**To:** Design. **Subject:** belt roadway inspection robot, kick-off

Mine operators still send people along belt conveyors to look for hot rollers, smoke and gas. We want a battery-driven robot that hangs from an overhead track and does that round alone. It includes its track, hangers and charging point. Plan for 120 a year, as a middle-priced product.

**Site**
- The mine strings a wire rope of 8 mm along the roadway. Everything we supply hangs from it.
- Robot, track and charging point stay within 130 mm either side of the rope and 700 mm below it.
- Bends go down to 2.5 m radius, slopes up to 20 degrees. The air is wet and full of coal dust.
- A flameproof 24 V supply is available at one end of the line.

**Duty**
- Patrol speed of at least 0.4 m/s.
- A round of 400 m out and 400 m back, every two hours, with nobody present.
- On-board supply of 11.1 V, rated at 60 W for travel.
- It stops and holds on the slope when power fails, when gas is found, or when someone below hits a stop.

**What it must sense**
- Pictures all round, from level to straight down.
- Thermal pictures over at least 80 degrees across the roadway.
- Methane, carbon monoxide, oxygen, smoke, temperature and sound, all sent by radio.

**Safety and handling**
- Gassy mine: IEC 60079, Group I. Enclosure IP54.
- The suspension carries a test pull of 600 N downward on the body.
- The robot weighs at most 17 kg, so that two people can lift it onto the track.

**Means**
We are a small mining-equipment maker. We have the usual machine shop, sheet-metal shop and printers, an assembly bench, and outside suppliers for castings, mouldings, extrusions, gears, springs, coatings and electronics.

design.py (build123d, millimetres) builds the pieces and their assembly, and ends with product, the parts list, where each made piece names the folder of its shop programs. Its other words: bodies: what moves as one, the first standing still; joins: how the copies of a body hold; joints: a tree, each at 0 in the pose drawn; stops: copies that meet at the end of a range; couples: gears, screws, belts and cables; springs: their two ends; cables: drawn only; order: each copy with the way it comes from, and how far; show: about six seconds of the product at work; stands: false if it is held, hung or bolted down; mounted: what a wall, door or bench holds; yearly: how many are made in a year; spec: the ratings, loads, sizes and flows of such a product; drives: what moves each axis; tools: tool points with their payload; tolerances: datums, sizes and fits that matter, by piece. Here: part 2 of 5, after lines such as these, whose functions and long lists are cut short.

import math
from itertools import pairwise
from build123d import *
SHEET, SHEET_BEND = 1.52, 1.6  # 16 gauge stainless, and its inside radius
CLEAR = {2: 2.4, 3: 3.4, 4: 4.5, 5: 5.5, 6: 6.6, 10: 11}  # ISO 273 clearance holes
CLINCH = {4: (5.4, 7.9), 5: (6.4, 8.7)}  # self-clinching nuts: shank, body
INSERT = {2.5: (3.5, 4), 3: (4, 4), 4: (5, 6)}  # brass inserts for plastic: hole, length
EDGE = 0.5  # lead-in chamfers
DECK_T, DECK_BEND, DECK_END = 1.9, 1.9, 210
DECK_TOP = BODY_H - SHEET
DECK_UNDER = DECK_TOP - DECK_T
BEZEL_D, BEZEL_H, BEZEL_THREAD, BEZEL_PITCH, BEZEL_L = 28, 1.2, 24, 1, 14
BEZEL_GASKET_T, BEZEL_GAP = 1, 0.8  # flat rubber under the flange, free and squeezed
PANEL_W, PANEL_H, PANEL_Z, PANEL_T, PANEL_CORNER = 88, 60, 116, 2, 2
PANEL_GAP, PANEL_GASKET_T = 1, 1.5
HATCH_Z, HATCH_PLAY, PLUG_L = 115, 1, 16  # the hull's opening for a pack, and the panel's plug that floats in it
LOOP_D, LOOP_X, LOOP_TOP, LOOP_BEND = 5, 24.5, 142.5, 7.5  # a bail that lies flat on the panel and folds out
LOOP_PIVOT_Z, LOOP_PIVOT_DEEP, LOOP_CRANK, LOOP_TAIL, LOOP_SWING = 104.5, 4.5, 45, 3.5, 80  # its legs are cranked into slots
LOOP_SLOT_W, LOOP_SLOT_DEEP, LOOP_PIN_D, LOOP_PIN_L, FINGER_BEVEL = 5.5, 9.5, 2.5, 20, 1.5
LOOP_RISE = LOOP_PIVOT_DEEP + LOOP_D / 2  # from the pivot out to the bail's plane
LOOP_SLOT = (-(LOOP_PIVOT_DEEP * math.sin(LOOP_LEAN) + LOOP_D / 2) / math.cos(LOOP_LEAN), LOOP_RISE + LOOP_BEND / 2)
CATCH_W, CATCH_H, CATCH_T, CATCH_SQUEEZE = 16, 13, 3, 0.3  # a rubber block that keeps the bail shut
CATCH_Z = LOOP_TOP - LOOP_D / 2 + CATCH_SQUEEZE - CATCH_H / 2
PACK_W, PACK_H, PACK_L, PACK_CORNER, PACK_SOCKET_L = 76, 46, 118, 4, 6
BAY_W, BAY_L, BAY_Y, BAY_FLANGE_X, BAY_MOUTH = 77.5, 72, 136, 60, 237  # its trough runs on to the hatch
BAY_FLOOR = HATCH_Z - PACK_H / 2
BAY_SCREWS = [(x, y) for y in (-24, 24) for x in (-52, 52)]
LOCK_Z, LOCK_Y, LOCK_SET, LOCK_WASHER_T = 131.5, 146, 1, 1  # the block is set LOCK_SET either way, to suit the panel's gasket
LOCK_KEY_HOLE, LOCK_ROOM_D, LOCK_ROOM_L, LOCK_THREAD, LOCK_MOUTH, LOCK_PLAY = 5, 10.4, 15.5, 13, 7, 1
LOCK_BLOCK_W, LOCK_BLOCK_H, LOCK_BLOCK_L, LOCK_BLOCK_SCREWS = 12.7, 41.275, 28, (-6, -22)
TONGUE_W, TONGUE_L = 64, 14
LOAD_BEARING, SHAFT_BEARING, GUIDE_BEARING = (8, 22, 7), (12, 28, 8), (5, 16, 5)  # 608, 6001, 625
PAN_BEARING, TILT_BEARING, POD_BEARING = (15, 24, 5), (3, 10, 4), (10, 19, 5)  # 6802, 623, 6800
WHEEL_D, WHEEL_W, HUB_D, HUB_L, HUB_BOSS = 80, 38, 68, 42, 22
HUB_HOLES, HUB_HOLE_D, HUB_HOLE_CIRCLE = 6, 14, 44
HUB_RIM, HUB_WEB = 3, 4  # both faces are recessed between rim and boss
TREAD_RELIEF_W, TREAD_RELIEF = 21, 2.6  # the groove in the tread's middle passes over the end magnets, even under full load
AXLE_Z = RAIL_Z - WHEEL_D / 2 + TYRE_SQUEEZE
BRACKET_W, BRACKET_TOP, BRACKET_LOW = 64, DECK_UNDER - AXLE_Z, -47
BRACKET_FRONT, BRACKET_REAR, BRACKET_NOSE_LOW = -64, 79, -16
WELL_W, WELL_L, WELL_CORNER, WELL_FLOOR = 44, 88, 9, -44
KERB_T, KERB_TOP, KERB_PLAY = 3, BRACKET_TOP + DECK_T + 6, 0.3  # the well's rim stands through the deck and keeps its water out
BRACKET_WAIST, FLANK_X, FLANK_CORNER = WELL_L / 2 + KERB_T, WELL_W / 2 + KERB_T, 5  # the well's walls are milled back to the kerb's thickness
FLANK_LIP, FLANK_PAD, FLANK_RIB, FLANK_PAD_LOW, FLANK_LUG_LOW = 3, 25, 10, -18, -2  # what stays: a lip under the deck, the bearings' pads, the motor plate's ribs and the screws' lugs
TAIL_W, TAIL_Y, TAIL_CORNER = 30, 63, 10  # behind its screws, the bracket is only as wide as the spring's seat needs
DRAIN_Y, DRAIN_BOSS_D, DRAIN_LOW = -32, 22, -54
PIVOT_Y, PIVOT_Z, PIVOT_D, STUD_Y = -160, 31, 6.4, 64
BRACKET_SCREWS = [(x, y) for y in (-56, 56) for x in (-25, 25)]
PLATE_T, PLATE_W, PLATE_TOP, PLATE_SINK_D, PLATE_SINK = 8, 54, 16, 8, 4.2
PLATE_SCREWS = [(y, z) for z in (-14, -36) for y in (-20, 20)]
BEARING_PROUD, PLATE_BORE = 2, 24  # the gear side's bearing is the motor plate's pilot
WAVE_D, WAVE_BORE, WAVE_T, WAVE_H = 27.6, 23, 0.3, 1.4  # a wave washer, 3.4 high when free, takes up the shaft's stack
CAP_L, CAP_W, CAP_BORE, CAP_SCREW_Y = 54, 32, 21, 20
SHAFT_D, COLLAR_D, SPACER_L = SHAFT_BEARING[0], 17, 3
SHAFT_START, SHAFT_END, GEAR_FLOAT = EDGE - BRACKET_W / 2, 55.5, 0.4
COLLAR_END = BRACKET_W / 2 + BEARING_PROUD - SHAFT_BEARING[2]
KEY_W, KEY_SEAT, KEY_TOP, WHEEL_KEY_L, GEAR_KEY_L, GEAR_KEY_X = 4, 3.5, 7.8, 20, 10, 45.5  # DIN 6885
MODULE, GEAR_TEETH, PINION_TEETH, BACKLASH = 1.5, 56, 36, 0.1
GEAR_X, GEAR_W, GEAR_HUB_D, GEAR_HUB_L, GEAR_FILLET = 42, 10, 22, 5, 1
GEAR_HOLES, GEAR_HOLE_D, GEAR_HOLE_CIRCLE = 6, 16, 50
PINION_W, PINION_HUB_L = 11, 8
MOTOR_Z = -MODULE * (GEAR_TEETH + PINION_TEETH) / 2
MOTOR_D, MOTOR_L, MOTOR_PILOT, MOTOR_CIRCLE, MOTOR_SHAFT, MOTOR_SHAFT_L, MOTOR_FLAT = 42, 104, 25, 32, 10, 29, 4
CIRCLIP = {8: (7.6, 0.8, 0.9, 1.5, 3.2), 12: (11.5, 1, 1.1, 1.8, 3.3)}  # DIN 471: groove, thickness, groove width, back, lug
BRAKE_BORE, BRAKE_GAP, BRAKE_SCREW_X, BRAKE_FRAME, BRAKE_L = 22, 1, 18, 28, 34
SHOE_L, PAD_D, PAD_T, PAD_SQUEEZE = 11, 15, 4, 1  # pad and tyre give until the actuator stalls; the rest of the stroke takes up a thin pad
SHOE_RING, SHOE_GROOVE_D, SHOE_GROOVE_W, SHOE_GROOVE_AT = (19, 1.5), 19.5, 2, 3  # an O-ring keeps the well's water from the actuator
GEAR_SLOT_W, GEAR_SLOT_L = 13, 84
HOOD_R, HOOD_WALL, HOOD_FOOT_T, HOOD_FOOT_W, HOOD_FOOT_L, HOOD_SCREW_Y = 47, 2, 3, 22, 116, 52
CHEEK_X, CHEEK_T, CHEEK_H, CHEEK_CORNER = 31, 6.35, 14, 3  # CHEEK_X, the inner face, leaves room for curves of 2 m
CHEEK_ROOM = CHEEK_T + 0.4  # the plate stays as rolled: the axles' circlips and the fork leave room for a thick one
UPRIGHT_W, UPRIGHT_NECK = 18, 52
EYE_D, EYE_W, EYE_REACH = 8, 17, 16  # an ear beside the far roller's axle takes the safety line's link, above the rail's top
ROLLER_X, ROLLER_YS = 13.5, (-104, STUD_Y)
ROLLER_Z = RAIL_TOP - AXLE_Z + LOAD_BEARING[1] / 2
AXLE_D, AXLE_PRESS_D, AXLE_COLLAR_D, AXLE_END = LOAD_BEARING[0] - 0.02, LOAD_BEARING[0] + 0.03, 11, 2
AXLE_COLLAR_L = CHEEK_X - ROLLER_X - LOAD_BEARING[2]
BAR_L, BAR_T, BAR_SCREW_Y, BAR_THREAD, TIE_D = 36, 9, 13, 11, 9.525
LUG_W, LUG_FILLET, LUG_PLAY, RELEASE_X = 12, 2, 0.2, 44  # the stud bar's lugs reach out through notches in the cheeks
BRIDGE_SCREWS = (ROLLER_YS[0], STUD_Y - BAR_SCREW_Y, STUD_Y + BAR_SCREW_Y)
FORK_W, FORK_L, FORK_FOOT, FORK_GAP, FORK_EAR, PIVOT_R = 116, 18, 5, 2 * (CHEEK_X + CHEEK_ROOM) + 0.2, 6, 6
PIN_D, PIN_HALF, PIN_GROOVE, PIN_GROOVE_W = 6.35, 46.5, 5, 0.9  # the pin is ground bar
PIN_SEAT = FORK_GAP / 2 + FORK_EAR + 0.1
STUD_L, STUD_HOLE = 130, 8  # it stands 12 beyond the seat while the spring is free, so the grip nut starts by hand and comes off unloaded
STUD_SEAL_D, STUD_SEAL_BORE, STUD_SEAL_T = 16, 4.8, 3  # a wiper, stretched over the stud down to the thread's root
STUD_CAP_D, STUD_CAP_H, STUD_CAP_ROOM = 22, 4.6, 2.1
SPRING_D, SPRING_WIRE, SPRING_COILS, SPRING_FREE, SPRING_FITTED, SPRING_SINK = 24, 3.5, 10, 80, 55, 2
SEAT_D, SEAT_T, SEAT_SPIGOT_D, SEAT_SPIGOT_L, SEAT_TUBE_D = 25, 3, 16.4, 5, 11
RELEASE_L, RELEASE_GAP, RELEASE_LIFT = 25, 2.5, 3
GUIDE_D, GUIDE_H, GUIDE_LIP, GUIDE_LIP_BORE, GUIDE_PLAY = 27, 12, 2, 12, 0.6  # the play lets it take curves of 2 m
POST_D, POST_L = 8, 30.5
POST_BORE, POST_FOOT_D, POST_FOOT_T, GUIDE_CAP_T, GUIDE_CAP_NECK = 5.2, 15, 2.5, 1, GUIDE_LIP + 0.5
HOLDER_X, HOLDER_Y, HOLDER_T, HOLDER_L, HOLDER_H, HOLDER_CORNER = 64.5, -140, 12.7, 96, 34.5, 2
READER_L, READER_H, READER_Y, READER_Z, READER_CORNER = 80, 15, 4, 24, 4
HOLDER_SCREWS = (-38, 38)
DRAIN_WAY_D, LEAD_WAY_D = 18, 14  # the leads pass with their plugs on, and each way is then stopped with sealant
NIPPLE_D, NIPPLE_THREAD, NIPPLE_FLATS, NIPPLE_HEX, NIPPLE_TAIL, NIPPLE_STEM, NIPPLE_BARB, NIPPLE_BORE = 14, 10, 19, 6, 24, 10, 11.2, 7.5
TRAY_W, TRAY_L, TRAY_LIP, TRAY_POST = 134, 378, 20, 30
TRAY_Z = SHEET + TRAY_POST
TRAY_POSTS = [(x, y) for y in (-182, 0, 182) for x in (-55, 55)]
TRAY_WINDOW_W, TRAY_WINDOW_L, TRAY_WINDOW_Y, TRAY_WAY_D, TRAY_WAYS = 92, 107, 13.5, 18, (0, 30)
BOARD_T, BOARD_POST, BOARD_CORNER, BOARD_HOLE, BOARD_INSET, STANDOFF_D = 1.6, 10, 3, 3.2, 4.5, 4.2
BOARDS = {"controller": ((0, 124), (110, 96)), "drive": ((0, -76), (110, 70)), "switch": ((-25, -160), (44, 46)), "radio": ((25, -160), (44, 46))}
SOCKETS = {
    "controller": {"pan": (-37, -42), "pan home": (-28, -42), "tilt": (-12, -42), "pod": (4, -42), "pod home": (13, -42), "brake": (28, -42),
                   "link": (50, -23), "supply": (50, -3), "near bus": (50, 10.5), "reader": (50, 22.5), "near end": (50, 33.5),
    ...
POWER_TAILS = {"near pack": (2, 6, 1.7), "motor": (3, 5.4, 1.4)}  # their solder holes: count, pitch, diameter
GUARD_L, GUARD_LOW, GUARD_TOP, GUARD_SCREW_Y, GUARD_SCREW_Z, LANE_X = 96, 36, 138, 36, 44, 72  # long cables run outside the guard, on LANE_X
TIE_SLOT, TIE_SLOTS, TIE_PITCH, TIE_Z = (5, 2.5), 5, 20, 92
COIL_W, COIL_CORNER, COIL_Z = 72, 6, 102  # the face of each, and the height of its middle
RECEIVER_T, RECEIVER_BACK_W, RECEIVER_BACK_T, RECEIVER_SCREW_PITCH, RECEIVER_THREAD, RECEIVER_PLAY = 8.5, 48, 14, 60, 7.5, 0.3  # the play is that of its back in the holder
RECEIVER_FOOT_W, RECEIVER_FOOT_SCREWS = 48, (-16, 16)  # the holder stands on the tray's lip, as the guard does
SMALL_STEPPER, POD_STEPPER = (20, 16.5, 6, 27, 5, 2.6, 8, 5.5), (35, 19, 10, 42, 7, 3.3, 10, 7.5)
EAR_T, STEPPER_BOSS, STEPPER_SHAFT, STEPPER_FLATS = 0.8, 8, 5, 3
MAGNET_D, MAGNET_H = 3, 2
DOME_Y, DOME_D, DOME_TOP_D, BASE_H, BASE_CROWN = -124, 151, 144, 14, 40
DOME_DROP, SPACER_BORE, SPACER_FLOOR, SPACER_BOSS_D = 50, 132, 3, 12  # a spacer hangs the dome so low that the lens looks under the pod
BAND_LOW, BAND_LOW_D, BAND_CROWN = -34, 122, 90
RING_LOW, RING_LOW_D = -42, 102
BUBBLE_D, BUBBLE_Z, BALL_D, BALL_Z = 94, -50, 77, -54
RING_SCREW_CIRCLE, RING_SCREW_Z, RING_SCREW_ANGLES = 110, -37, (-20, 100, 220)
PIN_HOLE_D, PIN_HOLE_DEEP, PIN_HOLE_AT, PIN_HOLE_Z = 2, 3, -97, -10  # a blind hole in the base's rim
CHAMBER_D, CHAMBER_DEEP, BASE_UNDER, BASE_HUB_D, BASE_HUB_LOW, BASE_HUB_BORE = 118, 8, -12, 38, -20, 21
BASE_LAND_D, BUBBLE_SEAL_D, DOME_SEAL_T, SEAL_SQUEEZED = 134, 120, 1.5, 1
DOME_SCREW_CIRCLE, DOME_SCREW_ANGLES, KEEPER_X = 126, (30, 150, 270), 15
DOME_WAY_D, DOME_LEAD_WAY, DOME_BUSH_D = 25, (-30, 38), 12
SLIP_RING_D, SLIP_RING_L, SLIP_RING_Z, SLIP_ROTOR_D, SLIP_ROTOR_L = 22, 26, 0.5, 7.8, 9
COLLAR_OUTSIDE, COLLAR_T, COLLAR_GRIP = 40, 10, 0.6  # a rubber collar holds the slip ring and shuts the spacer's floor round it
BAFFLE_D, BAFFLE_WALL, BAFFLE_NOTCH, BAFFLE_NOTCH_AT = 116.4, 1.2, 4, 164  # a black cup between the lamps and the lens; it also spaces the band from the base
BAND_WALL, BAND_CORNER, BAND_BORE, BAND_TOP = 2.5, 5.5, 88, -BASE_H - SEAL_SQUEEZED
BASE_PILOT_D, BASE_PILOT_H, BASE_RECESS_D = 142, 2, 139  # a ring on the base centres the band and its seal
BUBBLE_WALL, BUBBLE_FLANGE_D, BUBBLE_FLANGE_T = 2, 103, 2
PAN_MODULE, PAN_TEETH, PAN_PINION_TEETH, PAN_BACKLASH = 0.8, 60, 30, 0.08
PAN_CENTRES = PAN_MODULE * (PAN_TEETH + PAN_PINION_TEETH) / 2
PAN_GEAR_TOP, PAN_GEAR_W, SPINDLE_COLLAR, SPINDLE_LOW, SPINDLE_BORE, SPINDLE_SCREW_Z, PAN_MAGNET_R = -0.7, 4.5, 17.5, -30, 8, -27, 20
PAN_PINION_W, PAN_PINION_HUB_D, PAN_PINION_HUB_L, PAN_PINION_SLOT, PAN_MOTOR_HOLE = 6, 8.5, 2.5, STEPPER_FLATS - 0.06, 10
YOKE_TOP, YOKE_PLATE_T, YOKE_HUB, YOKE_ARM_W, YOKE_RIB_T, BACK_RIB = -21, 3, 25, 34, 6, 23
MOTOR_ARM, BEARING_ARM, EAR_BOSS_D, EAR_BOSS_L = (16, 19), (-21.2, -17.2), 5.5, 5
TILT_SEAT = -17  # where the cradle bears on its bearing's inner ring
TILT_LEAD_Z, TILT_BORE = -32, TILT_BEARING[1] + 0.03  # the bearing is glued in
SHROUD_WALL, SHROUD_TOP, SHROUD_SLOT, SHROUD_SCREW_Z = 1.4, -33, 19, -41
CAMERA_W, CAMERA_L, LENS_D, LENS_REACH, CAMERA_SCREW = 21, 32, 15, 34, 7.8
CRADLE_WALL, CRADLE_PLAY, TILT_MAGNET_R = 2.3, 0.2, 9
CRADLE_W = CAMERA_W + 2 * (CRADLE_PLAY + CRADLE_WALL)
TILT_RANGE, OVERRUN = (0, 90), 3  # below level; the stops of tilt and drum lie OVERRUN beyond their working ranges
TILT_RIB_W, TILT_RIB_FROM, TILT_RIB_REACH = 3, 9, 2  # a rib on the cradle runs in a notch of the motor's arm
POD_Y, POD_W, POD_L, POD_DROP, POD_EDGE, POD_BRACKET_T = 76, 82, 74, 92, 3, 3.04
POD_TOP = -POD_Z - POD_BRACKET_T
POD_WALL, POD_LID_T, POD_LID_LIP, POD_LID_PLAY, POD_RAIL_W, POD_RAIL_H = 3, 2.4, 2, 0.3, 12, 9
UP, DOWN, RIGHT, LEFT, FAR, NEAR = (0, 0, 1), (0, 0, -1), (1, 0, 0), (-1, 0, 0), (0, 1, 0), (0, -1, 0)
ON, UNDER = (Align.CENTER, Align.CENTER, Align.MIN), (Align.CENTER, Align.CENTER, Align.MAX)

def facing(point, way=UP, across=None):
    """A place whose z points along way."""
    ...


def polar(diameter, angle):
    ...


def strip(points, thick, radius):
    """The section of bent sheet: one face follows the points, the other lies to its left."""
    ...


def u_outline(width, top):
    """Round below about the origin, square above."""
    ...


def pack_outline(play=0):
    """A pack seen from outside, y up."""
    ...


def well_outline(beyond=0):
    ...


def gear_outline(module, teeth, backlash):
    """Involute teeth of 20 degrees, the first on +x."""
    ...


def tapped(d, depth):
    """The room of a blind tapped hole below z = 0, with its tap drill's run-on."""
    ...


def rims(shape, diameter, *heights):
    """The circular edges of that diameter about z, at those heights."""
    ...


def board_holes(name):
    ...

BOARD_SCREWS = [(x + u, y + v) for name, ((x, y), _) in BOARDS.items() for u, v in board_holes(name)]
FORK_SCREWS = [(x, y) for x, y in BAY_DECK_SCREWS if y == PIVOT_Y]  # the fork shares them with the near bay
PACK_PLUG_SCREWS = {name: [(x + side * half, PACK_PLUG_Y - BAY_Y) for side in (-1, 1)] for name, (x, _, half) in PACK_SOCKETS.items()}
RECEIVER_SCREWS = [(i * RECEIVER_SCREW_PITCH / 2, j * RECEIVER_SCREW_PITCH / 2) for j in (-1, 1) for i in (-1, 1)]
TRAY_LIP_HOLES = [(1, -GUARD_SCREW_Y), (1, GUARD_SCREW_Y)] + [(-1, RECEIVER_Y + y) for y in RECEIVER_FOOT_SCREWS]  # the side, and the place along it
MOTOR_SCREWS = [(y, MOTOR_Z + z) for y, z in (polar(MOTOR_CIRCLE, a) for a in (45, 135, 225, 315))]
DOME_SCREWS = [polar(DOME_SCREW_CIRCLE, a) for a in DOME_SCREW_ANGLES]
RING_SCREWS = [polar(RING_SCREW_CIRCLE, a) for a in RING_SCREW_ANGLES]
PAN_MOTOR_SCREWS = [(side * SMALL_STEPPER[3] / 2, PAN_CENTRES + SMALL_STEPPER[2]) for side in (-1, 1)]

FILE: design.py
def make_bezel_gasket():
    with BuildPart() as gasket:
        Cylinder(BEZEL_D / 2, BEZEL_GASKET_T, align=ON)
        Hole(BEZEL_THREAD / 2)
    return gasket.part


def make_end_panel():
    """The pack's end: y is up from the hatch's middle, the flange stands on z = 0 and the plug hangs below."""
    pivot, top = LOOP_PIVOT_Z - HATCH_Z, PANEL_Z - HATCH_Z + PANEL_H / 2
    with BuildPart() as panel:
        with BuildSketch():
            with Locations((0, PANEL_Z - HATCH_Z)):
                RectangleRounded(PANEL_W, PANEL_H, PANEL_CORNER)
        extrude(amount=PANEL_T)
        extrude(pack_outline(), PLUG_L, dir=DOWN)
        with BuildSketch(Plane.YZ):  # lets a finger behind the bail
            Polygon((top - FINGER_BEVEL, PANEL_T), (top, PANEL_T - FINGER_BEVEL), (top, PANEL_T), align=None)
        extrude(amount=PANEL_W / 2, both=True, mode=Mode.SUBTRACT)
        with BuildSketch(Plane.XY.offset(PANEL_T)):  # the bail's legs swing in these
            with Locations(*[(x, pivot + sum(LOOP_SLOT) / 2) for x in (-LOOP_X, LOOP_X)]):
                SlotOverall(LOOP_SLOT[1] - LOOP_SLOT[0], LOOP_SLOT_W, rotation=90)
        extrude(amount=-LOOP_SLOT_DEEP, mode=Mode.SUBTRACT)
        with Locations(*[facing((side * PACK_W / 2, pivot, PANEL_T - LOOP_PIVOT_DEEP), (side, 0, 0)) for side in (-1, 1)]):
            Hole((LOOP_PIN_D - 0.05) / 2, LOOP_PIN_L)
        with Locations(facing((0, LOCK_Z - HATCH_Z, -PLUG_L), DOWN)):  # the lock screw's head is shut in here
            CounterBoreHole(LOCK_KEY_HOLE / 2, LOCK_ROOM_D / 2, LOCK_ROOM_L)
    return panel.part


def make_panel_gasket():
    with BuildPart() as gasket:
        with BuildSketch():
            with Locations((0, PANEL_Z - HATCH_Z)):
                RectangleRounded(PANEL_W - 1, PANEL_H - 1, PANEL_CORNER)
            add(pack_outline(HATCH_PLAY), mode=Mode.SUBTRACT)
        extrude(amount=PANEL_GASKET_T)
    return gasket.part


def make_pull_loop():
    """It swings about x, and lies shut in z = LOOP_RISE."""
    along, out = polar(2, LOOP_CRANK)
    side = [(-LOOP_TAIL * along, -LOOP_TAIL * out), (LOOP_RISE * along / out, LOOP_RISE), (LOOP_TOP - LOOP_PIVOT_Z, LOOP_RISE)]
    with BuildPart() as loop:
        with BuildLine():
            FilletPolyline(*[(-LOOP_X, *p) for p in side], *[(LOOP_X, *p) for p in reversed(side)], radius=LOOP_BEND)
        with BuildSketch(Plane(facing((-LOOP_X, *side[0]), (0, along, out)))):
            Circle(LOOP_D / 2)
        sweep()
        with Locations(facing((0, 0, 0), RIGHT)):
            Hole((LOOP_PIN_D + 0.1) / 2)
    return loop.part


def make_loop_catch():
    with BuildPart() as catch:
        with BuildSketch():
            RectangleRounded(CATCH_W, CATCH_H, 1)
            with Locations((0, LOCK_Z - CATCH_Z)):
                Circle(LOCK_KEY_HOLE / 2, mode=Mode.SUBTRACT)
        extrude(amount=CATCH_T)
    return catch.part


def make_battery_bay():
    """The pack slides on z = 0, toward the plug on the tongue at -y."""
    half, top = BAY_W / 2, DECK_UNDER - BAY_FLOOR
    section = strip([(BAY_FLANGE_X, top), (half, top), (half, 0), (-half, 0), (-half, top), (-BAY_FLANGE_X, top)], SHEET, SHEET_BEND)
    with BuildPart() as bay:
        extrude(Plane.XZ.offset(BAY_L / 2) * section, BAY_MOUTH - BAY_Y + BAY_L / 2, dir=FAR)
        with Locations((0, BAY_L / 2, PACK_H)):  # the trough passes under the hull's bevel
            Box(3 * BAY_FLANGE_X, BAY_MOUTH, top, align=(Align.CENTER, Align.MIN, Align.MIN), mode=Mode.SUBTRACT)
        with BuildSketch():
            with Locations((0, -BAY_L / 2)):
                RectangleRounded(TONGUE_W, 2 * TONGUE_L, 3)
        extrude(amount=-SHEET)
        with Locations(*BAY_SCREWS):
            Hole(CLINCH[4][0] / 2)
        with Locations(*[point for points in PACK_PLUG_SCREWS.values() for point in points]):
            Hole(CLEAR[3] / 2)
    return bay.part


def make_lock_block():
    """Hangs under the deck, z = 0; the pack is drawn against its face, y = 0."""
    with BuildPart() as block:
        Box(LOCK_BLOCK_W, LOCK_BLOCK_L, LOCK_BLOCK_H, align=(Align.CENTER, Align.MAX, Align.MAX))
        with Locations(facing((0, 0, LOCK_Z - DECK_UNDER), FAR)):
            add(tapped(5, LOCK_THREAD), mode=Mode.SUBTRACT)
            CounterSinkHole(5 / 2, LOCK_MOUTH / 2, LOCK_THREAD, 90)
        with Locations(*[(0, y, 0) for y in LOCK_BLOCK_SCREWS]):
            add(tapped(4, 9.5), mode=Mode.SUBTRACT)
    return block.part


def make_tray():
    section = strip([(-TRAY_W / 2, TRAY_LIP), (-TRAY_W / 2, 0), (TRAY_W / 2, 0), (TRAY_W / 2, TRAY_LIP)], SHEET, SHEET_BEND)
    with BuildPart() as tray:
        extrude(Plane.XZ * section, TRAY_L / 2, both=True)
        with BuildSketch():
            with Locations((0, TRAY_WINDOW_Y)):
                RectangleRounded(TRAY_WINDOW_W, TRAY_WINDOW_L, 8)
            with Locations(*[(x, DOME_Y) for x in TRAY_WAYS]):
                Circle(TRAY_WAY_D / 2)
            with Locations(*TRAY_POSTS):
                Circle(CLEAR[4] / 2)
            with Locations(*BOARD_SCREWS):
                Circle(STANDOFF_D / 2)
        extrude(amount=SHEET, mode=Mode.SUBTRACT)
        with Locations(*[facing((side * TRAY_W / 2, y, GUARD_SCREW_Z - TRAY_Z), (side, 0, 0)) for side, y in TRAY_LIP_HOLES]):
            Hole(CLINCH[4][0] / 2, SHEET)
    return tray.part


def make_cable_guard():
    """Keeps the long cables, which are tied to its slots, off the gears; y is up from the hull's underside."""
    with BuildPart() as guard:
        with BuildSketch():
            with Locations((0, (GUARD_LOW + GUARD_TOP) / 2)):
                RectangleRounded(GUARD_L, GUARD_TOP - GUARD_LOW, 6)
            with Locations((0, TIE_Z)):
                with GridLocations(GUARD_SCREW_Y, TIE_PITCH, 2, TIE_SLOTS):
                    SlotOverall(*TIE_SLOT, mode=Mode.SUBTRACT)
            with Locations((-GUARD_SCREW_Y, GUARD_SCREW_Z), (GUARD_SCREW_Y, GUARD_SCREW_Z)):
                Circle(CLEAR[4] / 2, mode=Mode.SUBTRACT)
        extrude(amount=SHEET)
    return guard.part


def make_receiver_holder():
    """Its window takes the charging receiver's back; y is up from that window's middle."""
    with BuildPart() as holder:
        with BuildSketch():
            RectangleRounded(COIL_W, COIL_W, COIL_CORNER)
            RectangleRounded(RECEIVER_FOOT_W, COIL_Z - GUARD_LOW, COIL_CORNER, align=(Align.CENTER, Align.MAX))
            RectangleRounded(RECEIVER_BACK_W + RECEIVER_PLAY, RECEIVER_BACK_W + RECEIVER_PLAY, COIL_CORNER, mode=Mode.SUBTRACT)
            with Locations(*RECEIVER_SCREWS):
                Circle(CLEAR[3] / 2, mode=Mode.SUBTRACT)
            with Locations(*[(x, GUARD_SCREW_Z - COIL_Z) for x in RECEIVER_FOOT_SCREWS]):
                Circle(CLEAR[4] / 2, mode=Mode.SUBTRACT)
        extrude(amount=SHEET)
    return holder.part


def make_board(name):
    with BuildPart() as board:
        with BuildSketch():
            RectangleRounded(*BOARDS[name][1], BOARD_CORNER)
            with Locations(*board_holes(name)):
                Circle(BOARD_HOLE / 2, mode=Mode.SUBTRACT)
        extrude(amount=BOARD_T)
    return board.part


def make_controller_board():
    return make_board("controller")


def make_drive_board():
    with BuildPart() as board:
        add(make_board("drive"))
        for name, (count, pitch, hole) in POWER_TAILS.items():
            with Locations(SOCKETS["drive"][name]):
                with GridLocations(pitch, 0, count, 1):
                    Hole(hole / 2)
    return board.part


# ---------------------------------------------------------------- travel drive

def flank_relief(side):
    """What is milled out of the bracket's flank, x along the rail and y up; the gear's side, 1, keeps two ribs."""
    middle, lip, low = FLANK_PAD - FLANK_RIB if side > 0 else BRACKET_WAIST, BRACKET_TOP - FLANK_LIP, BRACKET_LOW - 2 * FLANK_CORNER
    pockets = [(BRACKET_FRONT - 2 * FLANK_CORNER, -FLANK_PAD, FLANK_LUG_LOW), (-BRACKET_WAIST, -FLANK_PAD, lip), (-middle, middle, FLANK_PAD_LOW),
               (FLANK_PAD, BRACKET_WAIST, lip), (FLANK_PAD, BRACKET_WAIST + 2 * FLANK_CORNER, 0)]
    with BuildSketch() as relief:
        for start, end, top in pockets:
            with Locations((start, low)):
                RectangleRounded(end - start, top - low, FLANK_CORNER, align=Align.MIN)
    return relief.sketch

def make_drive_bracket():
    """The wheel's box, about the wheel's axis."""
    with BuildPart() as bracket:
        with BuildSketch(Plane.YZ):
            Polygon((BRACKET_FRONT, BRACKET_TOP), (BRACKET_FRONT, BRACKET_NOSE_LOW), (-BRACKET_WAIST, BRACKET_NOSE_LOW), (-BRACKET_WAIST, BRACKET_LOW),
                    (BRACKET_WAIST, BRACKET_LOW), (BRACKET_WAIST, 0), (BRACKET_REAR, 0), (BRACKET_REAR, BRACKET_TOP), align=None)
        extrude(amount=BRACKET_W / 2, both=True)
        for side in (-1, 1):
            extrude(Plane.YZ.offset(side * FLANK_X) * flank_relief(side), BRACKET_W / 2, dir=(side, 0, 0), mode=Mode.SUBTRACT)
        for end, top in ((-1, BRACKET_NOSE_LOW), (1, 0)):  # under nose and tail, the wall follows the well's corners
            with BuildSketch(Plane.XY.offset(top)):
                with Locations((0, end * BRACKET_WAIST)):
                    Rectangle(BRACKET_W, 2 * (WELL_CORNER + KERB_T))
                add(well_outline(KERB_T), mode=Mode.SUBTRACT)
            extrude(amount=BRACKET_LOW - top, mode=Mode.SUBTRACT)
        with BuildSketch():
            with Locations(*[(side * (TAIL_W + BRACKET_W) / 2, TAIL_Y + BRACKET_W / 2) for side in (-1, 1)]):
                RectangleRounded(BRACKET_W, BRACKET_W, TAIL_CORNER)
        extrude(amount=BRACKET_TOP, mode=Mode.SUBTRACT)
        with Locations((0, DRAIN_Y, DRAIN_LOW)):
            Cylinder(DRAIN_BOSS_D / 2, BRACKET_LOW - DRAIN_LOW, align=ON)
        extrude(Plane.XY.offset(BRACKET_TOP) * well_outline(KERB_T), KERB_TOP - BRACKET_TOP, dir=UP)
        extrude(Plane.XY.offset(WELL_FLOOR) * well_outline(), KERB_TOP - WELL_FLOOR, dir=UP, mode=Mode.SUBTRACT)
        with Locations(facing((0, 0, 0), RIGHT)):
            Hole(SHAFT_BEARING[1] / 2)
        with Locations(facing((BRACKET_W / 2, 0, 0), RIGHT)):
            CounterSinkHole(SHAFT_BEARING[1] / 2, SHAFT_BEARING[1] / 2 + EDGE, 1, 90)
        with Locations(facing((0, BRACKET_FRONT, 0), NEAR)):
            CounterSinkHole(BRAKE_BORE / 2, BRAKE_BORE / 2 + EDGE, -BRACKET_FRONT / 2, 90)
            with Locations((-BRAKE_SCREW_X, 0), (BRAKE_SCREW_X, 0)):
                add(tapped(3, 8), mode=Mode.SUBTRACT)
        with Locations(*[facing((BRACKET_W / 2, y, z), RIGHT) for y, z in PLATE_SCREWS], *[facing((-BRACKET_W / 2, y, 0), LEFT) for y in (-CAP_SCREW_Y, CAP_SCREW_Y)]):
            Hole(4 / 2, BRACKET_W / 4)
        with Locations(*[(x, y, BRACKET_TOP) for x, y in BRACKET_SCREWS if y < 0]):
            add(tapped(6, 12), mode=Mode.SUBTRACT)
        with Locations(*[(x, y, 0) for x, y in BRACKET_SCREWS if y > 0]):
            Hole(6 / 2)
        with Locations(facing((0, STUD_Y, 0), DOWN)):
            CounterBoreHole(STUD_HOLE / 2, SEAT_D / 2, SPRING_SINK)
        with Locations((0, DRAIN_Y, WELL_FLOOR)):
            Hole(NIPPLE_D / 2)
    return bracket.part


def make_motor_plate():
    """About the wheel's axis, y up; z = 0 lies on the bracket."""
    with BuildPart() as plate:
        extrude(Pos(0, MOTOR_Z) * u_outline(PLATE_W, PLATE_TOP - MOTOR_Z), PLATE_T, dir=UP)
        with Locations(facing((0, 0, 0), DOWN)):
            CounterBoreHole(PLATE_BORE / 2, SHAFT_BEARING[1] / 2 + 0.01, BEARING_PROUD + WAVE_H)
        with Locations((0, MOTOR_Z, 0)):
            Hole(MOTOR_PILOT / 2 + 0.02)
        with Locations(*[(y, z, PLATE_T) for y, z in PLATE_SCREWS + MOTOR_SCREWS]):
            CounterBoreHole(CLEAR[4] / 2, PLATE_SINK_D / 2, PLATE_SINK)
    return plate.part


def make_bearing_cap():
    with BuildPart() as cap:
        with BuildSketch():
            SlotOverall(CAP_L, CAP_W)
            Circle(CAP_BORE / 2, mode=Mode.SUBTRACT)
            with Locations((-CAP_SCREW_Y, 0), (CAP_SCREW_Y, 0)):
                Circle(CLEAR[4] / 2, mode=Mode.SUBTRACT)
        extrude(amount=DECK_T)
    return cap.part


def make_main_shaft():
    groove, _, groove_w, _, _ = CIRCLIP[SHAFT_D]
    with BuildPart() as shaft:
        with Locations((0, 0, SHAFT_START)):
            Cylinder(SHAFT_D / 2, SHAFT_END - SHAFT_START, align=ON)
        chamfer(rims(shaft, SHAFT_D, SHAFT_START, SHAFT_END), EDGE)
        with Locations((0, 0, HUB_L / 2)):
            Cylinder(COLLAR_D / 2, COLLAR_END - HUB_L / 2, align=ON)
        with BuildSketch(Plane.XY.offset(GEAR_X + GEAR_W + GEAR_FLOAT)):
            Circle(SHAFT_D)
            Circle(groove / 2, mode=Mode.SUBTRACT)
        extrude(amount=groove_w, mode=Mode.SUBTRACT)
        with BuildSketch(Plane.YZ.offset(KEY_SEAT)):
            SlotOverall(WHEEL_KEY_L, KEY_W, rotation=90)
            with Locations((0, GEAR_KEY_X)):
                SlotOverall(GEAR_KEY_L, KEY_W, rotation=90)
        extrude(amount=KEY_W, mode=Mode.SUBTRACT)
    return shaft.part


def make_shaft_spacer():
    with BuildPart() as spacer:
        Cylinder(COLLAR_D / 2, SPACER_L, align=ON)
        Hole((SHAFT_D + 0.1) / 2)
        chamfer(rims(spacer, SHAFT_D + 0.1, SPACER_L), 0.3)
    return spacer.part


def make_wheel_hub():
    with BuildPart() as hub:
        Cylinder(HUB_D / 2, WHEEL_W)
        Hole(HUB_D / 2 - HUB_RIM)
        Cylinder(HUB_D / 2 - HUB_RIM, HUB_WEB)
        Cylinder(HUB_BOSS / 2, HUB_L)
        Hole((SHAFT_D + 0.02) / 2)
        chamfer(rims(hub, SHAFT_D + 0.02, -HUB_L / 2, HUB_L / 2), EDGE)
        Box(KEY_TOP, KEY_W, HUB_L, align=(Align.MIN, Align.CENTER, Align.CENTER), mode=Mode.SUBTRACT)
        with PolarLocations(HUB_HOLE_CIRCLE / 2, HUB_HOLES, 180 / HUB_HOLES):
            Hole(HUB_HOLE_D / 2)
    return hub.part


def make_tyre():
    with BuildPart() as tyre:
        Cylinder(WHEEL_D / 2, WHEEL_W)
        fillet(rims(tyre, WHEEL_D, -WHEEL_W / 2, WHEEL_W / 2), 1)
        with BuildSketch(Plane.XZ):
            with Locations((WHEEL_D / 2 - TREAD_RELIEF / 2, 0)):
                Trapezoid(TREAD_RELIEF_W, TREAD_RELIEF, 45, rotation=90)
        revolve(axis=Axis.Z, mode=Mode.SUBTRACT)
        Hole(HUB_D / 2)
    return tyre.part


def make_drive_gear():
    with BuildPart() as gear:
        extrude(gear_outline(MODULE, GEAR_TEETH, BACKLASH), GEAR_W, dir=UP)
        Cylinder(GEAR_HUB_D / 2, GEAR_HUB_L, align=UNDER)
        fillet(rims(gear, GEAR_HUB_D, 0), GEAR_FILLET)
        Hole((SHAFT_D + 0.02) / 2)
        chamfer(rims(gear, SHAFT_D + 0.02, -GEAR_HUB_L), EDGE)
        Box(KEY_TOP, KEY_W, 4 * GEAR_W, align=(Align.MIN, Align.CENTER, Align.CENTER), mode=Mode.SUBTRACT)
        with PolarLocations(GEAR_HOLE_CIRCLE / 2, GEAR_HOLES, 180 / GEAR_HOLES):
            Hole(GEAR_HOLE_D / 2)
    return gear.part


def make_drive_pinion():
    with BuildPart() as pinion:
        extrude(gear_outline(MODULE, PINION_TEETH, BACKLASH), PINION_W, dir=UP)
        Cylinder(GEAR_HUB_D / 2, PINION_W + PINION_HUB_L, align=ON)
        fillet(rims(pinion, GEAR_HUB_D, PINION_W), GEAR_FILLET)
        Hole((MOTOR_SHAFT + 0.02) / 2)
        chamfer(rims(pinion, MOTOR_SHAFT + 0.02, 0), EDGE)
        with Locations(facing((0, 0, PINION_W + PINION_HUB_L / 2), RIGHT)):
            Cylinder(5 / 2, GEAR_HUB_D, align=ON, mode=Mode.SUBTRACT)  # set screw
    return pinion.part


def make_brake_shoe():
    with BuildPart() as shoe:
        Cylinder((BRAKE_BORE - 0.1) / 2, SHOE_L, align=ON)
        chamfer(rims(shoe, BRAKE_BORE - 0.1, SHOE_L), EDGE)
        with BuildSketch(Plane.XY.offset(SHOE_GROOVE_AT)):
            Circle(BRAKE_BORE)
            Circle(SHOE_GROOVE_D / 2, mode=Mode.SUBTRACT)
        extrude(amount=SHOE_GROOVE_W, mode=Mode.SUBTRACT)
        Hole(4 / 2)
    return shoe.part


def make_brake_pad():
    with BuildPart() as pad:
        Cylinder(PAD_D / 2, PAD_T, align=ON)
    return pad.part


def make_gear_hood():
    """Stands on the deck, z = 0, over the gear."""
    centre = (0, AXLE_Z - DECK_TOP)
    with BuildPart() as hood:
        with BuildSketch(Plane.YZ):
            with Locations(centre):
                Circle(HOOD_R)
        extrude(amount=GEAR_SLOT_W / 2 + HOOD_WALL, both=True)
        split(bisect_by=Plane.XY)
        with BuildSketch():
            RectangleRounded(HOOD_FOOT_W, HOOD_FOOT_L, 6)
        extrude(amount=HOOD_FOOT_T)
        with BuildSketch(Plane.YZ):
            with Locations(centre):
                Circle(HOOD_R - HOOD_WALL)
        extrude(amount=GEAR_SLOT_W / 2, both=True, mode=Mode.SUBTRACT)
        with Locations((0, -HOOD_SCREW_Y), (0, HOOD_SCREW_Y)):
            Hole(CLEAR[4] / 2)
    return hood.part


def make_bridge_cheek():
    """Flat in x and y about the wheel's axis, y up. One piece serves both sides."""
    low, high = PIVOT_Z - CHEEK_H / 2, PIVOT_Z + CHEEK_H / 2
    upright = [(BAR_L / 2, low), (BAR_L / 2, high), (UPRIGHT_W / 2, UPRIGHT_NECK), (UPRIGHT_W / 2, ROLLER_Z)]
    with BuildPart() as cheek:
        with BuildSketch() as outline:
            with Locations(((PIVOT_Y + STUD_Y) / 2, PIVOT_Z)):
                SlotCenterToCenter(STUD_Y - PIVOT_Y, CHEEK_H)
            with Locations(*[(y, 0) for y in ROLLER_YS]):
                Polygon(*upright, *[(-y, z) for y, z in reversed(upright)], align=None)
            with Locations(*[(y, ROLLER_Z) for y in ROLLER_YS]):
                Circle(UPRIGHT_W / 2)
            fillet([v for v in outline.vertices() if high - 0.01 < v.Y < UPRIGHT_NECK + 0.01 and v.X > PIVOT_Y + 1], CHEEK_CORNER)
            with Locations((STUD_Y - EYE_REACH / 2, ROLLER_Z)):  # the safety line's ear
                SlotCenterToCenter(EYE_REACH, EYE_W)
            with Locations((STUD_Y, PIVOT_Z + BAR_T / 2 + LUG_PLAY)):
                Rectangle(LUG_W + 2 * (LUG_FILLET + LUG_PLAY), CHEEK_H, align=(Align.CENTER, Align.MAX), mode=Mode.SUBTRACT)
        extrude(amount=CHEEK_T / 2, both=True)
        with Locations(*[(y, ROLLER_Z) for y in ROLLER_YS]):
            Hole(LOAD_BEARING[0] / 2)
        with Locations((STUD_Y - EYE_REACH, ROLLER_Z)):
            Hole(EYE_D / 2)
        with Locations((PIVOT_Y, PIVOT_Z)):
            Hole(PIVOT_D / 2)
        with Locations(*[(y, PIVOT_Z) for y in BRIDGE_SCREWS]):
            Hole(CLEAR[5] / 2)
    return cheek.part


def make_stud_bar():
    """Joins the cheeks under the rail; it carries the clamp stud, and a release screw in each lug."""
    with BuildPart() as bar:
        with BuildSketch() as outline:
            Rectangle(2 * CHEEK_X, BAR_L)
            SlotCenterToCenter(2 * RELEASE_X, LUG_W)
            fillet([v for v in outline.vertices() if abs(abs(v.X) - CHEEK_X) < 0.01 and abs(v.Y) < LUG_W], LUG_FILLET)
        extrude(amount=BAR_T / 2, both=True)
        with Locations((-RELEASE_X, 0), (0, 0), (RELEASE_X, 0)):
            Hole(6 / 2)
        with Locations(*[facing((side * CHEEK_X, y, 0), (side, 0, 0)) for side in (-1, 1) for y in (-BAR_SCREW_Y, BAR_SCREW_Y)]):
            add(tapped(5, BAR_THREAD), mode=Mode.SUBTRACT)
    return bar.part


def make_bridge_tie():
    with BuildPart() as tie:
        Cylinder(TIE_D / 2, 2 * CHEEK_X)
        with Locations(facing((0, 0, CHEEK_X), UP), facing((0, 0, -CHEEK_X), DOWN)):
            add(tapped(5, BAR_THREAD), mode=Mode.SUBTRACT)
    return tie.part


def make_load_axle():
    """Its collar stands on the cheek's inner face, z = 0; the end below is pressed in, the end above carries the roller, and each has a circlip."""
    bore, _, width = LOAD_BEARING
    groove, _, groove_w, _, _ = CIRCLIP[bore]
    seat_end = AXLE_COLLAR_L + width
    with BuildPart() as axle:
        Cylinder(AXLE_PRESS_D / 2, CHEEK_ROOM + AXLE_END, align=UNDER)
        Cylinder(AXLE_COLLAR_D / 2, AXLE_COLLAR_L, align=ON)
        Cylinder(AXLE_D / 2, seat_end + AXLE_END, align=ON)
        chamfer(rims(axle, AXLE_PRESS_D, -CHEEK_ROOM - AXLE_END) + rims(axle, AXLE_D, seat_end + AXLE_END), 0.3)
        with BuildSketch(Plane.XY.offset(seat_end), Plane.XY.offset(-CHEEK_ROOM - groove_w)):
            Circle(bore)
            Circle(groove / 2, mode=Mode.SUBTRACT)
        extrude(amount=groove_w, mode=Mode.SUBTRACT)
    return axle.part


def make_pivot_fork():
    """Stands on the deck, z = 0."""
    pin_z = AXLE_Z + PIVOT_Z - DECK_TOP
    with BuildPart() as fork:
        with BuildSketch():
            RectangleRounded(FORK_W, FORK_L, 3)
        extrude(amount=FORK_FOOT)
        with Locations(*[(side * (FORK_GAP + FORK_EAR) / 2, 0, 0) for side in (-1, 1)]):
            Box(FORK_EAR, FORK_L, pin_z + PIVOT_R, align=ON)
        with Locations(facing((0, 0, pin_z), RIGHT)):
            Hole(PIVOT_D / 2)
        with Locations(*[(x, 0, 0) for x, _ in FORK_SCREWS]):
            Hole(CLEAR[4] / 2)
    return fork.part


def make_pivot_pin():
    with BuildPart() as pin:
        Cylinder(PIN_D / 2, 2 * PIN_HALF)
        chamfer(pin.edges().filter_by(GeomType.CIRCLE), 0.3)
        with BuildSketch(Plane.XY.offset(PIN_SEAT), Plane.XY.offset(-PIN_SEAT - PIN_GROOVE_W)):
            Circle(PIVOT_D)
            Circle(PIN_GROOVE / 2, mode=Mode.SUBTRACT)
        extrude(amount=PIN_GROOVE_W, mode=Mode.SUBTRACT)
    return pin.part


def make_clamp_spring():
    with BuildPart() as spring:
        Cylinder(SPRING_D / 2, SPRING_FITTED, align=ON)
        Hole(SPRING_D / 2 - SPRING_WIRE)
    return spring.part


def make_spring_seat():
    """Its tube stops the bridge's lift, and would carry the robot if the spring broke."""
    top = SPRING_FITTED - RELEASE_LIFT
    with BuildPart() as seat:
        Cylinder(SEAT_D / 2, SEAT_T, align=UNDER)
        Cylinder(SEAT_SPIGOT_D / 2, SEAT_SPIGOT_L, align=ON)
        Cylinder(SEAT_TUBE_D / 2, top, align=ON)
        chamfer(rims(seat, SEAT_SPIGOT_D, SEAT_SPIGOT_L), EDGE)
        Hole(CLEAR[6] / 2)
    return seat.part


def make_stud_cap():
    """Stands on the deck, z = 0, and holds the stud's seal down."""
    with BuildPart() as cap:
        Cylinder(STUD_CAP_D / 2, STUD_CAP_H, align=ON)
        chamfer(rims(cap, STUD_CAP_D, STUD_CAP_H), EDGE)
        with Locations(facing((0, 0, 0), DOWN)):
            CounterBoreHole(STUD_HOLE / 2, STUD_SEAL_D / 2 + 1, STUD_CAP_ROOM)
    return cap.part


def make_stud_seal():
    with BuildPart() as seal:
        Cylinder(STUD_SEAL_D / 2, STUD_SEAL_T, align=ON)
        Hole(STUD_SEAL_BORE / 2)
    return seal.part


def make_guide_wheel():
    """Its lip rests on the bearing, whose top is on z = 0."""
    seat = GUIDE_BEARING[1] - 0.08
    with BuildPart() as wheel:
        with Locations((0, 0, GUIDE_LIP)):
            Cylinder(GUIDE_D / 2, GUIDE_H, align=UNDER)
        Hole(GUIDE_LIP_BORE / 2)
        Cylinder(seat / 2, GUIDE_H, align=UNDER, mode=Mode.SUBTRACT)
        chamfer(rims(wheel, GUIDE_D, GUIDE_LIP - GUIDE_H) + rims(wheel, seat, GUIDE_LIP - GUIDE_H), EDGE)
    return wheel.part


def make_guide_post():
    with BuildPart() as post:
        Cylinder(POST_D / 2, POST_L, align=ON)
        Cylinder(POST_FOOT_D / 2, POST_FOOT_T, align=ON)
        fillet(rims(post, POST_D, POST_FOOT_T), 1)
        Hole(POST_BORE / 2)
    return post.part


def make_guide_cap():
    """Stands on the bearing's inner ring; its flange keeps the wheel on."""
    with BuildPart() as cap:
        Cylinder(POST_D / 2, GUIDE_CAP_NECK, align=ON)
        with Locations((0, 0, GUIDE_CAP_NECK)):
            Cylinder(POST_FOOT_D / 2, GUIDE_CAP_T, align=ON)
        Hole(POST_BORE / 2)
    return cap.part


def make_reader_holder():
    """Flat in x and y; it stands on y = 0. It is plastic, so that it does not damp the reader's field."""
    with BuildPart() as holder:
        with BuildSketch() as outline:
            Rectangle(HOLDER_L, HOLDER_H, align=(Align.CENTER, Align.MIN))
            fillet(outline.vertices().group_by(Axis.Y)[-1], HOLDER_CORNER)
            with Locations((READER_Y, READER_Z)):
                RectangleRounded(READER_L, READER_H, READER_CORNER, mode=Mode.SUBTRACT)
        extrude(amount=HOLDER_T / 2, both=True)
        with Locations(*[facing((y, 0, 0), NEAR) for y in HOLDER_SCREWS]):
            add(tapped(4, 9.5), mode=Mode.SUBTRACT)
    return holder.part


# ---------------------------------------------------------------- dome, about the pan axis

def make_dome_base():
    with BuildPart() as base:
        with BuildSketch(Plane.XZ):
            with BuildLine():
                RadiusArc((DOME_TOP_D / 2, 0), (DOME_D / 2, -BASE_H), BASE_CROWN)
                Polyline((DOME_D / 2, -BASE_H), (BASE_PILOT_D / 2, -BASE_H), (BASE_PILOT_D / 2, -BASE_H - BASE_PILOT_H), (BASE_RECESS_D / 2, -BASE_H - BASE_PILOT_H),
                         (BASE_RECESS_D / 2, BASE_UNDER), (BASE_HUB_D / 2, BASE_UNDER), (BASE_HUB_D / 2, BASE_HUB_LOW), (0, BASE_HUB_LOW), (0, 0), (DOME_TOP_D / 2, 0))
            make_face()
        revolve()
        with BuildSketch():  # the seal's rebate
            Circle(DOME_D / 2)
            Circle(BASE_LAND_D / 2, mode=Mode.SUBTRACT)
        extrude(amount=-SEAL_SQUEEZED, mode=Mode.SUBTRACT)
        Hole(CHAMBER_D / 2, CHAMBER_DEEP)
        Hole(PAN_BEARING[1] / 2, CHAMBER_DEEP + 2 * PAN_BEARING[2])
        Hole(BASE_HUB_BORE / 2)
        chamfer(rims(base, PAN_BEARING[1], -CHAMBER_DEEP), 0.3)
        for diameter, places in ((CLEAR[4], DOME_SCREWS), (INSERT[3][0], RING_SCREWS), (4, [(-KEEPER_X, 0), (KEEPER_X, 0)]), (INSERT[2.5][0], PAN_MOTOR_SCREWS),
                                 (PAN_MOTOR_HOLE, [(0, PAN_CENTRES)]), (DOME_BUSH_D, [DOME_LEAD_WAY])):
            with Locations(*places):
                Hole(diameter / 2)
        with Locations(Rot(0, 0, PIN_HOLE_AT) * facing((DOME_D / 2, 0, PIN_HOLE_Z), RIGHT)):
            Hole(PIN_HOLE_D / 2, PIN_HOLE_DEEP)
    return base.part


def make_dome_spacer():
    """Stands on the dome's base, z = 0, and reaches up to the hull; its floor carries the slip ring's collar."""
    with BuildPart() as spacer:
        Cylinder(DOME_TOP_D / 2, DOME_DROP, align=ON)
        with Locations((0, 0, DOME_DROP)):
            Hole(SPACER_BORE / 2, DOME_DROP - SPACER_FLOOR)
        with Locations(*DOME_SCREWS):
            Cylinder(SPACER_BOSS_D / 2, DOME_DROP, align=ON)
        with BuildSketch(Plane.XY.offset(DOME_DROP)):  # the upper seal's rebate
            Circle(DOME_D / 2)
            Circle(BASE_LAND_D / 2, mode=Mode.SUBTRACT)
        extrude(amount=-SEAL_SQUEEZED, mode=Mode.SUBTRACT)
        for diameter, points in ((CLEAR[4], DOME_SCREWS), (DOME_WAY_D, [(0, 0)]), (LEAD_WAY_D, [DOME_LEAD_WAY])):
            with Locations(*points):
                Hole(diameter / 2)
    return spacer.part


def make_dome_seal():
    with BuildPart() as seal:
        Cylinder(DOME_TOP_D / 2 - EDGE, DOME_SEAL_T, align=ON)
        Hole(BASE_LAND_D / 2 + 0.1)
    return seal.part


def band_body():
    """The band's outside, as a solid."""
    with BuildPart() as body:
        with BuildSketch(Plane.XZ) as section:
            with BuildLine():
                RadiusArc((DOME_D / 2, -BASE_H), (BAND_LOW_D / 2, BAND_LOW), BAND_CROWN)
                Polyline((BAND_LOW_D / 2, BAND_LOW), (0, BAND_LOW), (0, -BASE_H), (DOME_D / 2, -BASE_H))
            make_face()
            fillet(section.vertices().sort_by_distance((BAND_LOW_D / 2, BAND_LOW))[0], BAND_CORNER)
        revolve()
    return body.part


def make_infrared_band():
    """A shell of infrared-pass polycarbonate sheet: dyed black, with no carbon, it passes 85% at 850 nm, and both faces keep the sheet's gloss."""
    with BuildPart() as band:
        add(band_body())
        offset(amount=-BAND_WALL, openings=band.faces().sort_by(Axis.Z)[-1])
        split(bisect_by=Plane.XY.offset(BAND_TOP), keep=Keep.BOTTOM)
        Hole(BAND_BORE / 2)
        with Locations(*RING_SCREWS):
            Hole(CLEAR[3] / 2)
    return band.part


def make_light_baffle():
    """Stands on the band's floor, z = 0, and reaches up to the base; the lamps lie outside it."""
    height = BASE_UNDER - BAND_LOW - BAND_WALL
    with BuildPart() as baffle:
        Cylinder(BAFFLE_D / 2, height, align=ON)
        with Locations((0, 0, height)):
            CounterBoreHole(BAND_BORE / 2 - 1, BAFFLE_D / 2 - BAFFLE_WALL, height - BAFFLE_WALL)
            with PolarLocations(BAFFLE_D / 2, 1, BAFFLE_NOTCH_AT):  # for the lamps' lead
                Box(4 * BAFFLE_WALL, BAFFLE_NOTCH, BAFFLE_NOTCH, align=UNDER, mode=Mode.SUBTRACT)
        with Locations(*RING_SCREWS):
            Hole(CLEAR[3] / 2)
    return baffle.part


def make_ring_collar():
    with BuildPart() as collar:
        Cylinder(COLLAR_OUTSIDE / 2, COLLAR_T, align=ON)
        Hole((SLIP_RING_D - COLLAR_GRIP) / 2)
    return collar.part


def make_band_seal():
    with BuildPart() as seal:
        Cylinder(DOME_D / 2 - 0.2, DOME_SEAL_T, align=UNDER)
        Hole(BASE_PILOT_D / 2 + 0.1)
    return seal.part


def make_trim_ring():
    """Clamps the bubble's flange to the band."""
    bore = BUBBLE_D / 2 + EDGE
    with BuildPart() as ring:
        with BuildSketch(Plane.XZ):
            Polygon((bore, BAND_LOW), (bore, RING_LOW), (RING_LOW_D / 2, RING_LOW), (BAND_LOW_D / 2 - 2, RING_LOW + 3.5), (BAND_LOW_D / 2, BAND_LOW - 1.5), (BAND_LOW_D / 2, BAND_LOW), align=None)
        revolve()
        with Locations((0, 0, BAND_LOW)):
            Hole(BUBBLE_SEAL_D / 2, SEAL_SQUEEZED)
            Hole((BUBBLE_FLANGE_D + 1) / 2, BUBBLE_FLANGE_T + SEAL_SQUEEZED)
        with Locations(*[facing((x, y, RING_LOW), DOWN) for x, y in RING_SCREWS]):
            CounterBoreHole(CLEAR[3] / 2, 6 / 2, RING_SCREW_Z - RING_LOW)
    return ring.part


def make_bubble_seal():
    with BuildPart() as seal:
        Cylinder(BUBBLE_SEAL_D / 2 - 0.2, DOME_SEAL_T, align=ON)
        Hole(BUBBLE_D / 2)
        with Locations(*RING_SCREWS):
            Hole(2.8 / 2)  # tight round the screws
    return seal.part


def make_pan_spindle():
    with BuildPart() as spindle:
        extrude(Plane.XY.offset(PAN_GEAR_TOP) * gear_outline(PAN_MODULE, PAN_TEETH, PAN_BACKLASH), PAN_GEAR_W, dir=DOWN)
        with Locations((0, 0, PAN_GEAR_TOP)):
            Cylinder(SPINDLE_COLLAR / 2, CHAMBER_DEEP + PAN_GEAR_TOP, align=UNDER)
            Cylinder(PAN_BEARING[0] / 2, PAN_GEAR_TOP - SPINDLE_LOW, align=UNDER)
        Hole(SPINDLE_BORE / 2)
        chamfer(rims(spindle, PAN_BEARING[0], SPINDLE_LOW), EDGE)
        chamfer(rims(spindle, SPINDLE_BORE, SPINDLE_LOW), 2 * EDGE)  # the leads bend over it
        with Locations(facing((0, 0, SPINDLE_SCREW_Z), FAR)):
            Cylinder(3 / 2, PAN_BEARING[0], align=ON, mode=Mode.SUBTRACT)
        with Locations((0, PAN_MAGNET_R, 0)):
            Hole((MAGNET_D + 0.1) / 2)
    return spindle.part


def make_pan_pinion():
    with BuildPart() as pinion:
        extrude(Plane.XY.offset(PAN_PINION_HUB_L) * gear_outline(PAN_MODULE, PAN_PINION_TEETH, PAN_BACKLASH), PAN_PINION_W, dir=UP)
        Cylinder(PAN_PINION_HUB_D / 2, PAN_PINION_HUB_L, align=ON)
        Box(STEPPER_SHAFT, PAN_PINION_SLOT, 4 * PAN_PINION_W, mode=Mode.SUBTRACT)
    return pinion.part

def make_yoke():
    """The lens looks to +y, the tilt motor hangs on the +x arm."""
    reach = BALL_D / 2 - SHROUD_WALL - 0.3
    rib_top = SHROUD_SCREW_Z + YOKE_RIB_T / 2
    rib = lambda root: [(-root, YOKE_TOP), (-root, SHROUD_SCREW_Z - YOKE_RIB_T / 2), (-reach, SHROUD_SCREW_Z - YOKE_RIB_T / 2), (-reach, rib_top), (-root - 4, rib_top + reach - root - 4), (-root - 4, YOKE_TOP)]
    ears = [(side * SMALL_STEPPER[3] / 2, BALL_Z + SMALL_STEPPER[2]) for side in (-1, 1)]
    stops = (-OVERRUN - TILT_RANGE[1], OVERRUN - TILT_RANGE[0])
    with BuildPart() as yoke:
        with Locations(((MOTOR_ARM[1] + BEARING_ARM[0]) / 2, 0, YOKE_TOP)):
            Box(MOTOR_ARM[1] - BEARING_ARM[0], YOKE_ARM_W, YOKE_PLATE_T, align=UNDER)
        with Locations((0, 0, YOKE_TOP)):
            Box(YOKE_HUB, YOKE_HUB, YOKE_TOP - SPINDLE_LOW, align=UNDER)
            Box(YOKE_RIB_T, BACK_RIB + 4, YOKE_RIB_T, align=(Align.CENTER, Align.MAX, Align.MAX))
        for inner, outer in (MOTOR_ARM, BEARING_ARM):
            extrude(Plane.YZ.offset(inner) * Pos(0, BALL_Z) * u_outline(YOKE_ARM_W, YOKE_TOP - BALL_Z), outer - inner, dir=RIGHT)
        with BuildSketch(Plane.YZ.offset(MOTOR_ARM[1])):  # bosses for the motor's screws
            with Locations(*ears):
                Circle(EAR_BOSS_D / 2)
        extrude(amount=-EAR_BOSS_L)
        with BuildSketch(Plane.XZ):  # two ribs that carry the shroud
            Polygon(*rib(-BEARING_ARM[0]), align=None)
        extrude(amount=YOKE_RIB_T / 2, both=True)
        with BuildSketch(Plane.YZ):
            Polygon(*rib(BACK_RIB), align=None)
        extrude(amount=YOKE_RIB_T / 2, both=True)
        Cylinder(reach, -4 * BALL_Z, mode=Mode.INTERSECT)
        Hole((PAN_BEARING[0] + 0.3) / 2)
        with Locations(facing((0, 0, SPINDLE_SCREW_Z), FAR)):
            Cylinder(CLEAR[3] / 2, YOKE_HUB, align=ON, mode=Mode.SUBTRACT)
        with Locations(facing((MOTOR_ARM[1], 0, 0), RIGHT)):
            for diameter, places in ((STEPPER_BOSS + 0.5, [(0, BALL_Z)]), (1.7, ears), (5, [(0, TILT_LEAD_Z)])):
                with Locations(*places):
                    Hole(diameter / 2, EAR_BOSS_L)
        with BuildSketch(Plane.YZ.offset(MOTOR_ARM[0])):  # the notch whose two ends stop the cradle's rib
            with Locations((0, BALL_Z)):
                for angle in stops:
                    with PolarLocations(YOKE_ARM_W / 2, 1, angle):
                        Rectangle(YOKE_ARM_W, TILT_RIB_W)
                Polygon((0, 0), *[polar(2 * YOKE_ARM_W, angle) for angle in stops], align=None)
                Circle(TILT_RIB_FROM - EDGE, mode=Mode.SUBTRACT)
        extrude(amount=MOTOR_ARM[1] - MOTOR_ARM[0], mode=Mode.SUBTRACT)
        with Locations(facing((BEARING_ARM[0], 0, BALL_Z), LEFT)):
            Hole(TILT_BORE / 2, BEARING_ARM[1] - BEARING_ARM[0])
        with Locations(facing((-reach, 0, SHROUD_SCREW_Z), LEFT), facing((0, -reach, SHROUD_SCREW_Z), NEAR)):
            Hole(1.7 / 2, 7)
    return yoke.part


def make_camera_cradle():
    """About the tilt axis, x; the lens looks to +z."""
    inner, outer = CAMERA_W + 2 * CRADLE_PLAY, CRADLE_W
    motor_boss, bearing_boss = MOTOR_ARM[0] - EDGE - outer / 2, -TILT_SEAT - outer / 2
    with BuildPart() as cradle:
        with BuildSketch(Plane.XY.offset(-CAMERA_L / 2)):
            RectangleRounded(outer, outer, CRADLE_WALL)
        extrude(amount=CAMERA_L + 2)
        with Locations(facing((outer / 2, 0, 0), RIGHT)):
            Cone(4.5 + motor_boss, 4.5, motor_boss, align=ON)
        with Locations((outer / 2, 0, TILT_RIB_FROM)):  # the stop rib
            Box(MOTOR_ARM[0] + TILT_RIB_REACH - outer / 2, TILT_RIB_W, CAMERA_L / 2 + 2 - TILT_RIB_FROM, align=(Align.MIN, Align.CENTER, Align.MIN))
        with Locations(facing((-outer / 2, 0, 0), LEFT)):
            Cone(2.4 + bearing_boss, 2.4, bearing_boss, align=ON)
            Hole(2.3 / 2, bearing_boss)
            with Locations((-TILT_MAGNET_R, 0)):
                Hole((MAGNET_D + 0.3) / 2, CRADLE_WALL)
        Box(inner, inner, CAMERA_L, mode=Mode.SUBTRACT)
        Box(outer, STEPPER_FLATS + 0.2, STEPPER_SHAFT + 0.3, align=(Align.MIN, Align.CENTER, Align.CENTER), mode=Mode.SUBTRACT)  # the motor's flats
        with Locations((0, 0, CAMERA_L / 2)):
            Hole((LENS_D + 0.6) / 2, 3)
            with Locations((-CAMERA_SCREW, -CAMERA_SCREW), (CAMERA_SCREW, CAMERA_SCREW)):
                Hole(CLEAR[2] / 2, 3)
    return cradle.part


def make_shroud():
    """About the tilt axis; its slot runs from +y to the bottom."""
    height = SHROUD_TOP - BALL_Z
    with BuildPart() as shroud:
        for radius, mode in ((BALL_D / 2, Mode.ADD), (BALL_D / 2 - SHROUD_WALL, Mode.SUBTRACT)):
            with BuildSketch(Plane.XZ):
                add(u_outline(2 * radius, height))
                split(bisect_by=Plane.YZ)
            revolve(mode=mode)
        with Locations((0, -SHROUD_SLOT / 2, SHROUD_SLOT / 2)):
            Box(SHROUD_SLOT, BALL_D, BALL_D, align=(Align.CENTER, Align.MIN, Align.MAX), mode=Mode.SUBTRACT)
        with Locations(facing((-BALL_D / 2, 0, SHROUD_SCREW_Z - BALL_Z), LEFT), facing((0, -BALL_D / 2, SHROUD_SCREW_Z - BALL_Z), NEAR)):
            Hole(2.6 / 2, 2 * SHROUD_WALL)
    return shroud.part


# ---------------------------------------------------------------- pod: z runs along the rail from its near face, y is up

def pod_room(inset=0):
    """The pod's inside, with corner rails for the screws."""
    inner, roof = POD_W - 2 * (POD_WALL + inset), POD_TOP - POD_WALL - inset
    with BuildSketch() as room:
        add(u_outline(inner, roof))
        with Locations((-inner / 2, roof), (inner / 2, roof)):
            Rectangle(2 * POD_RAIL_W, 2 * POD_RAIL_H, mode=Mode.SUBTRACT)
    return room.sketch
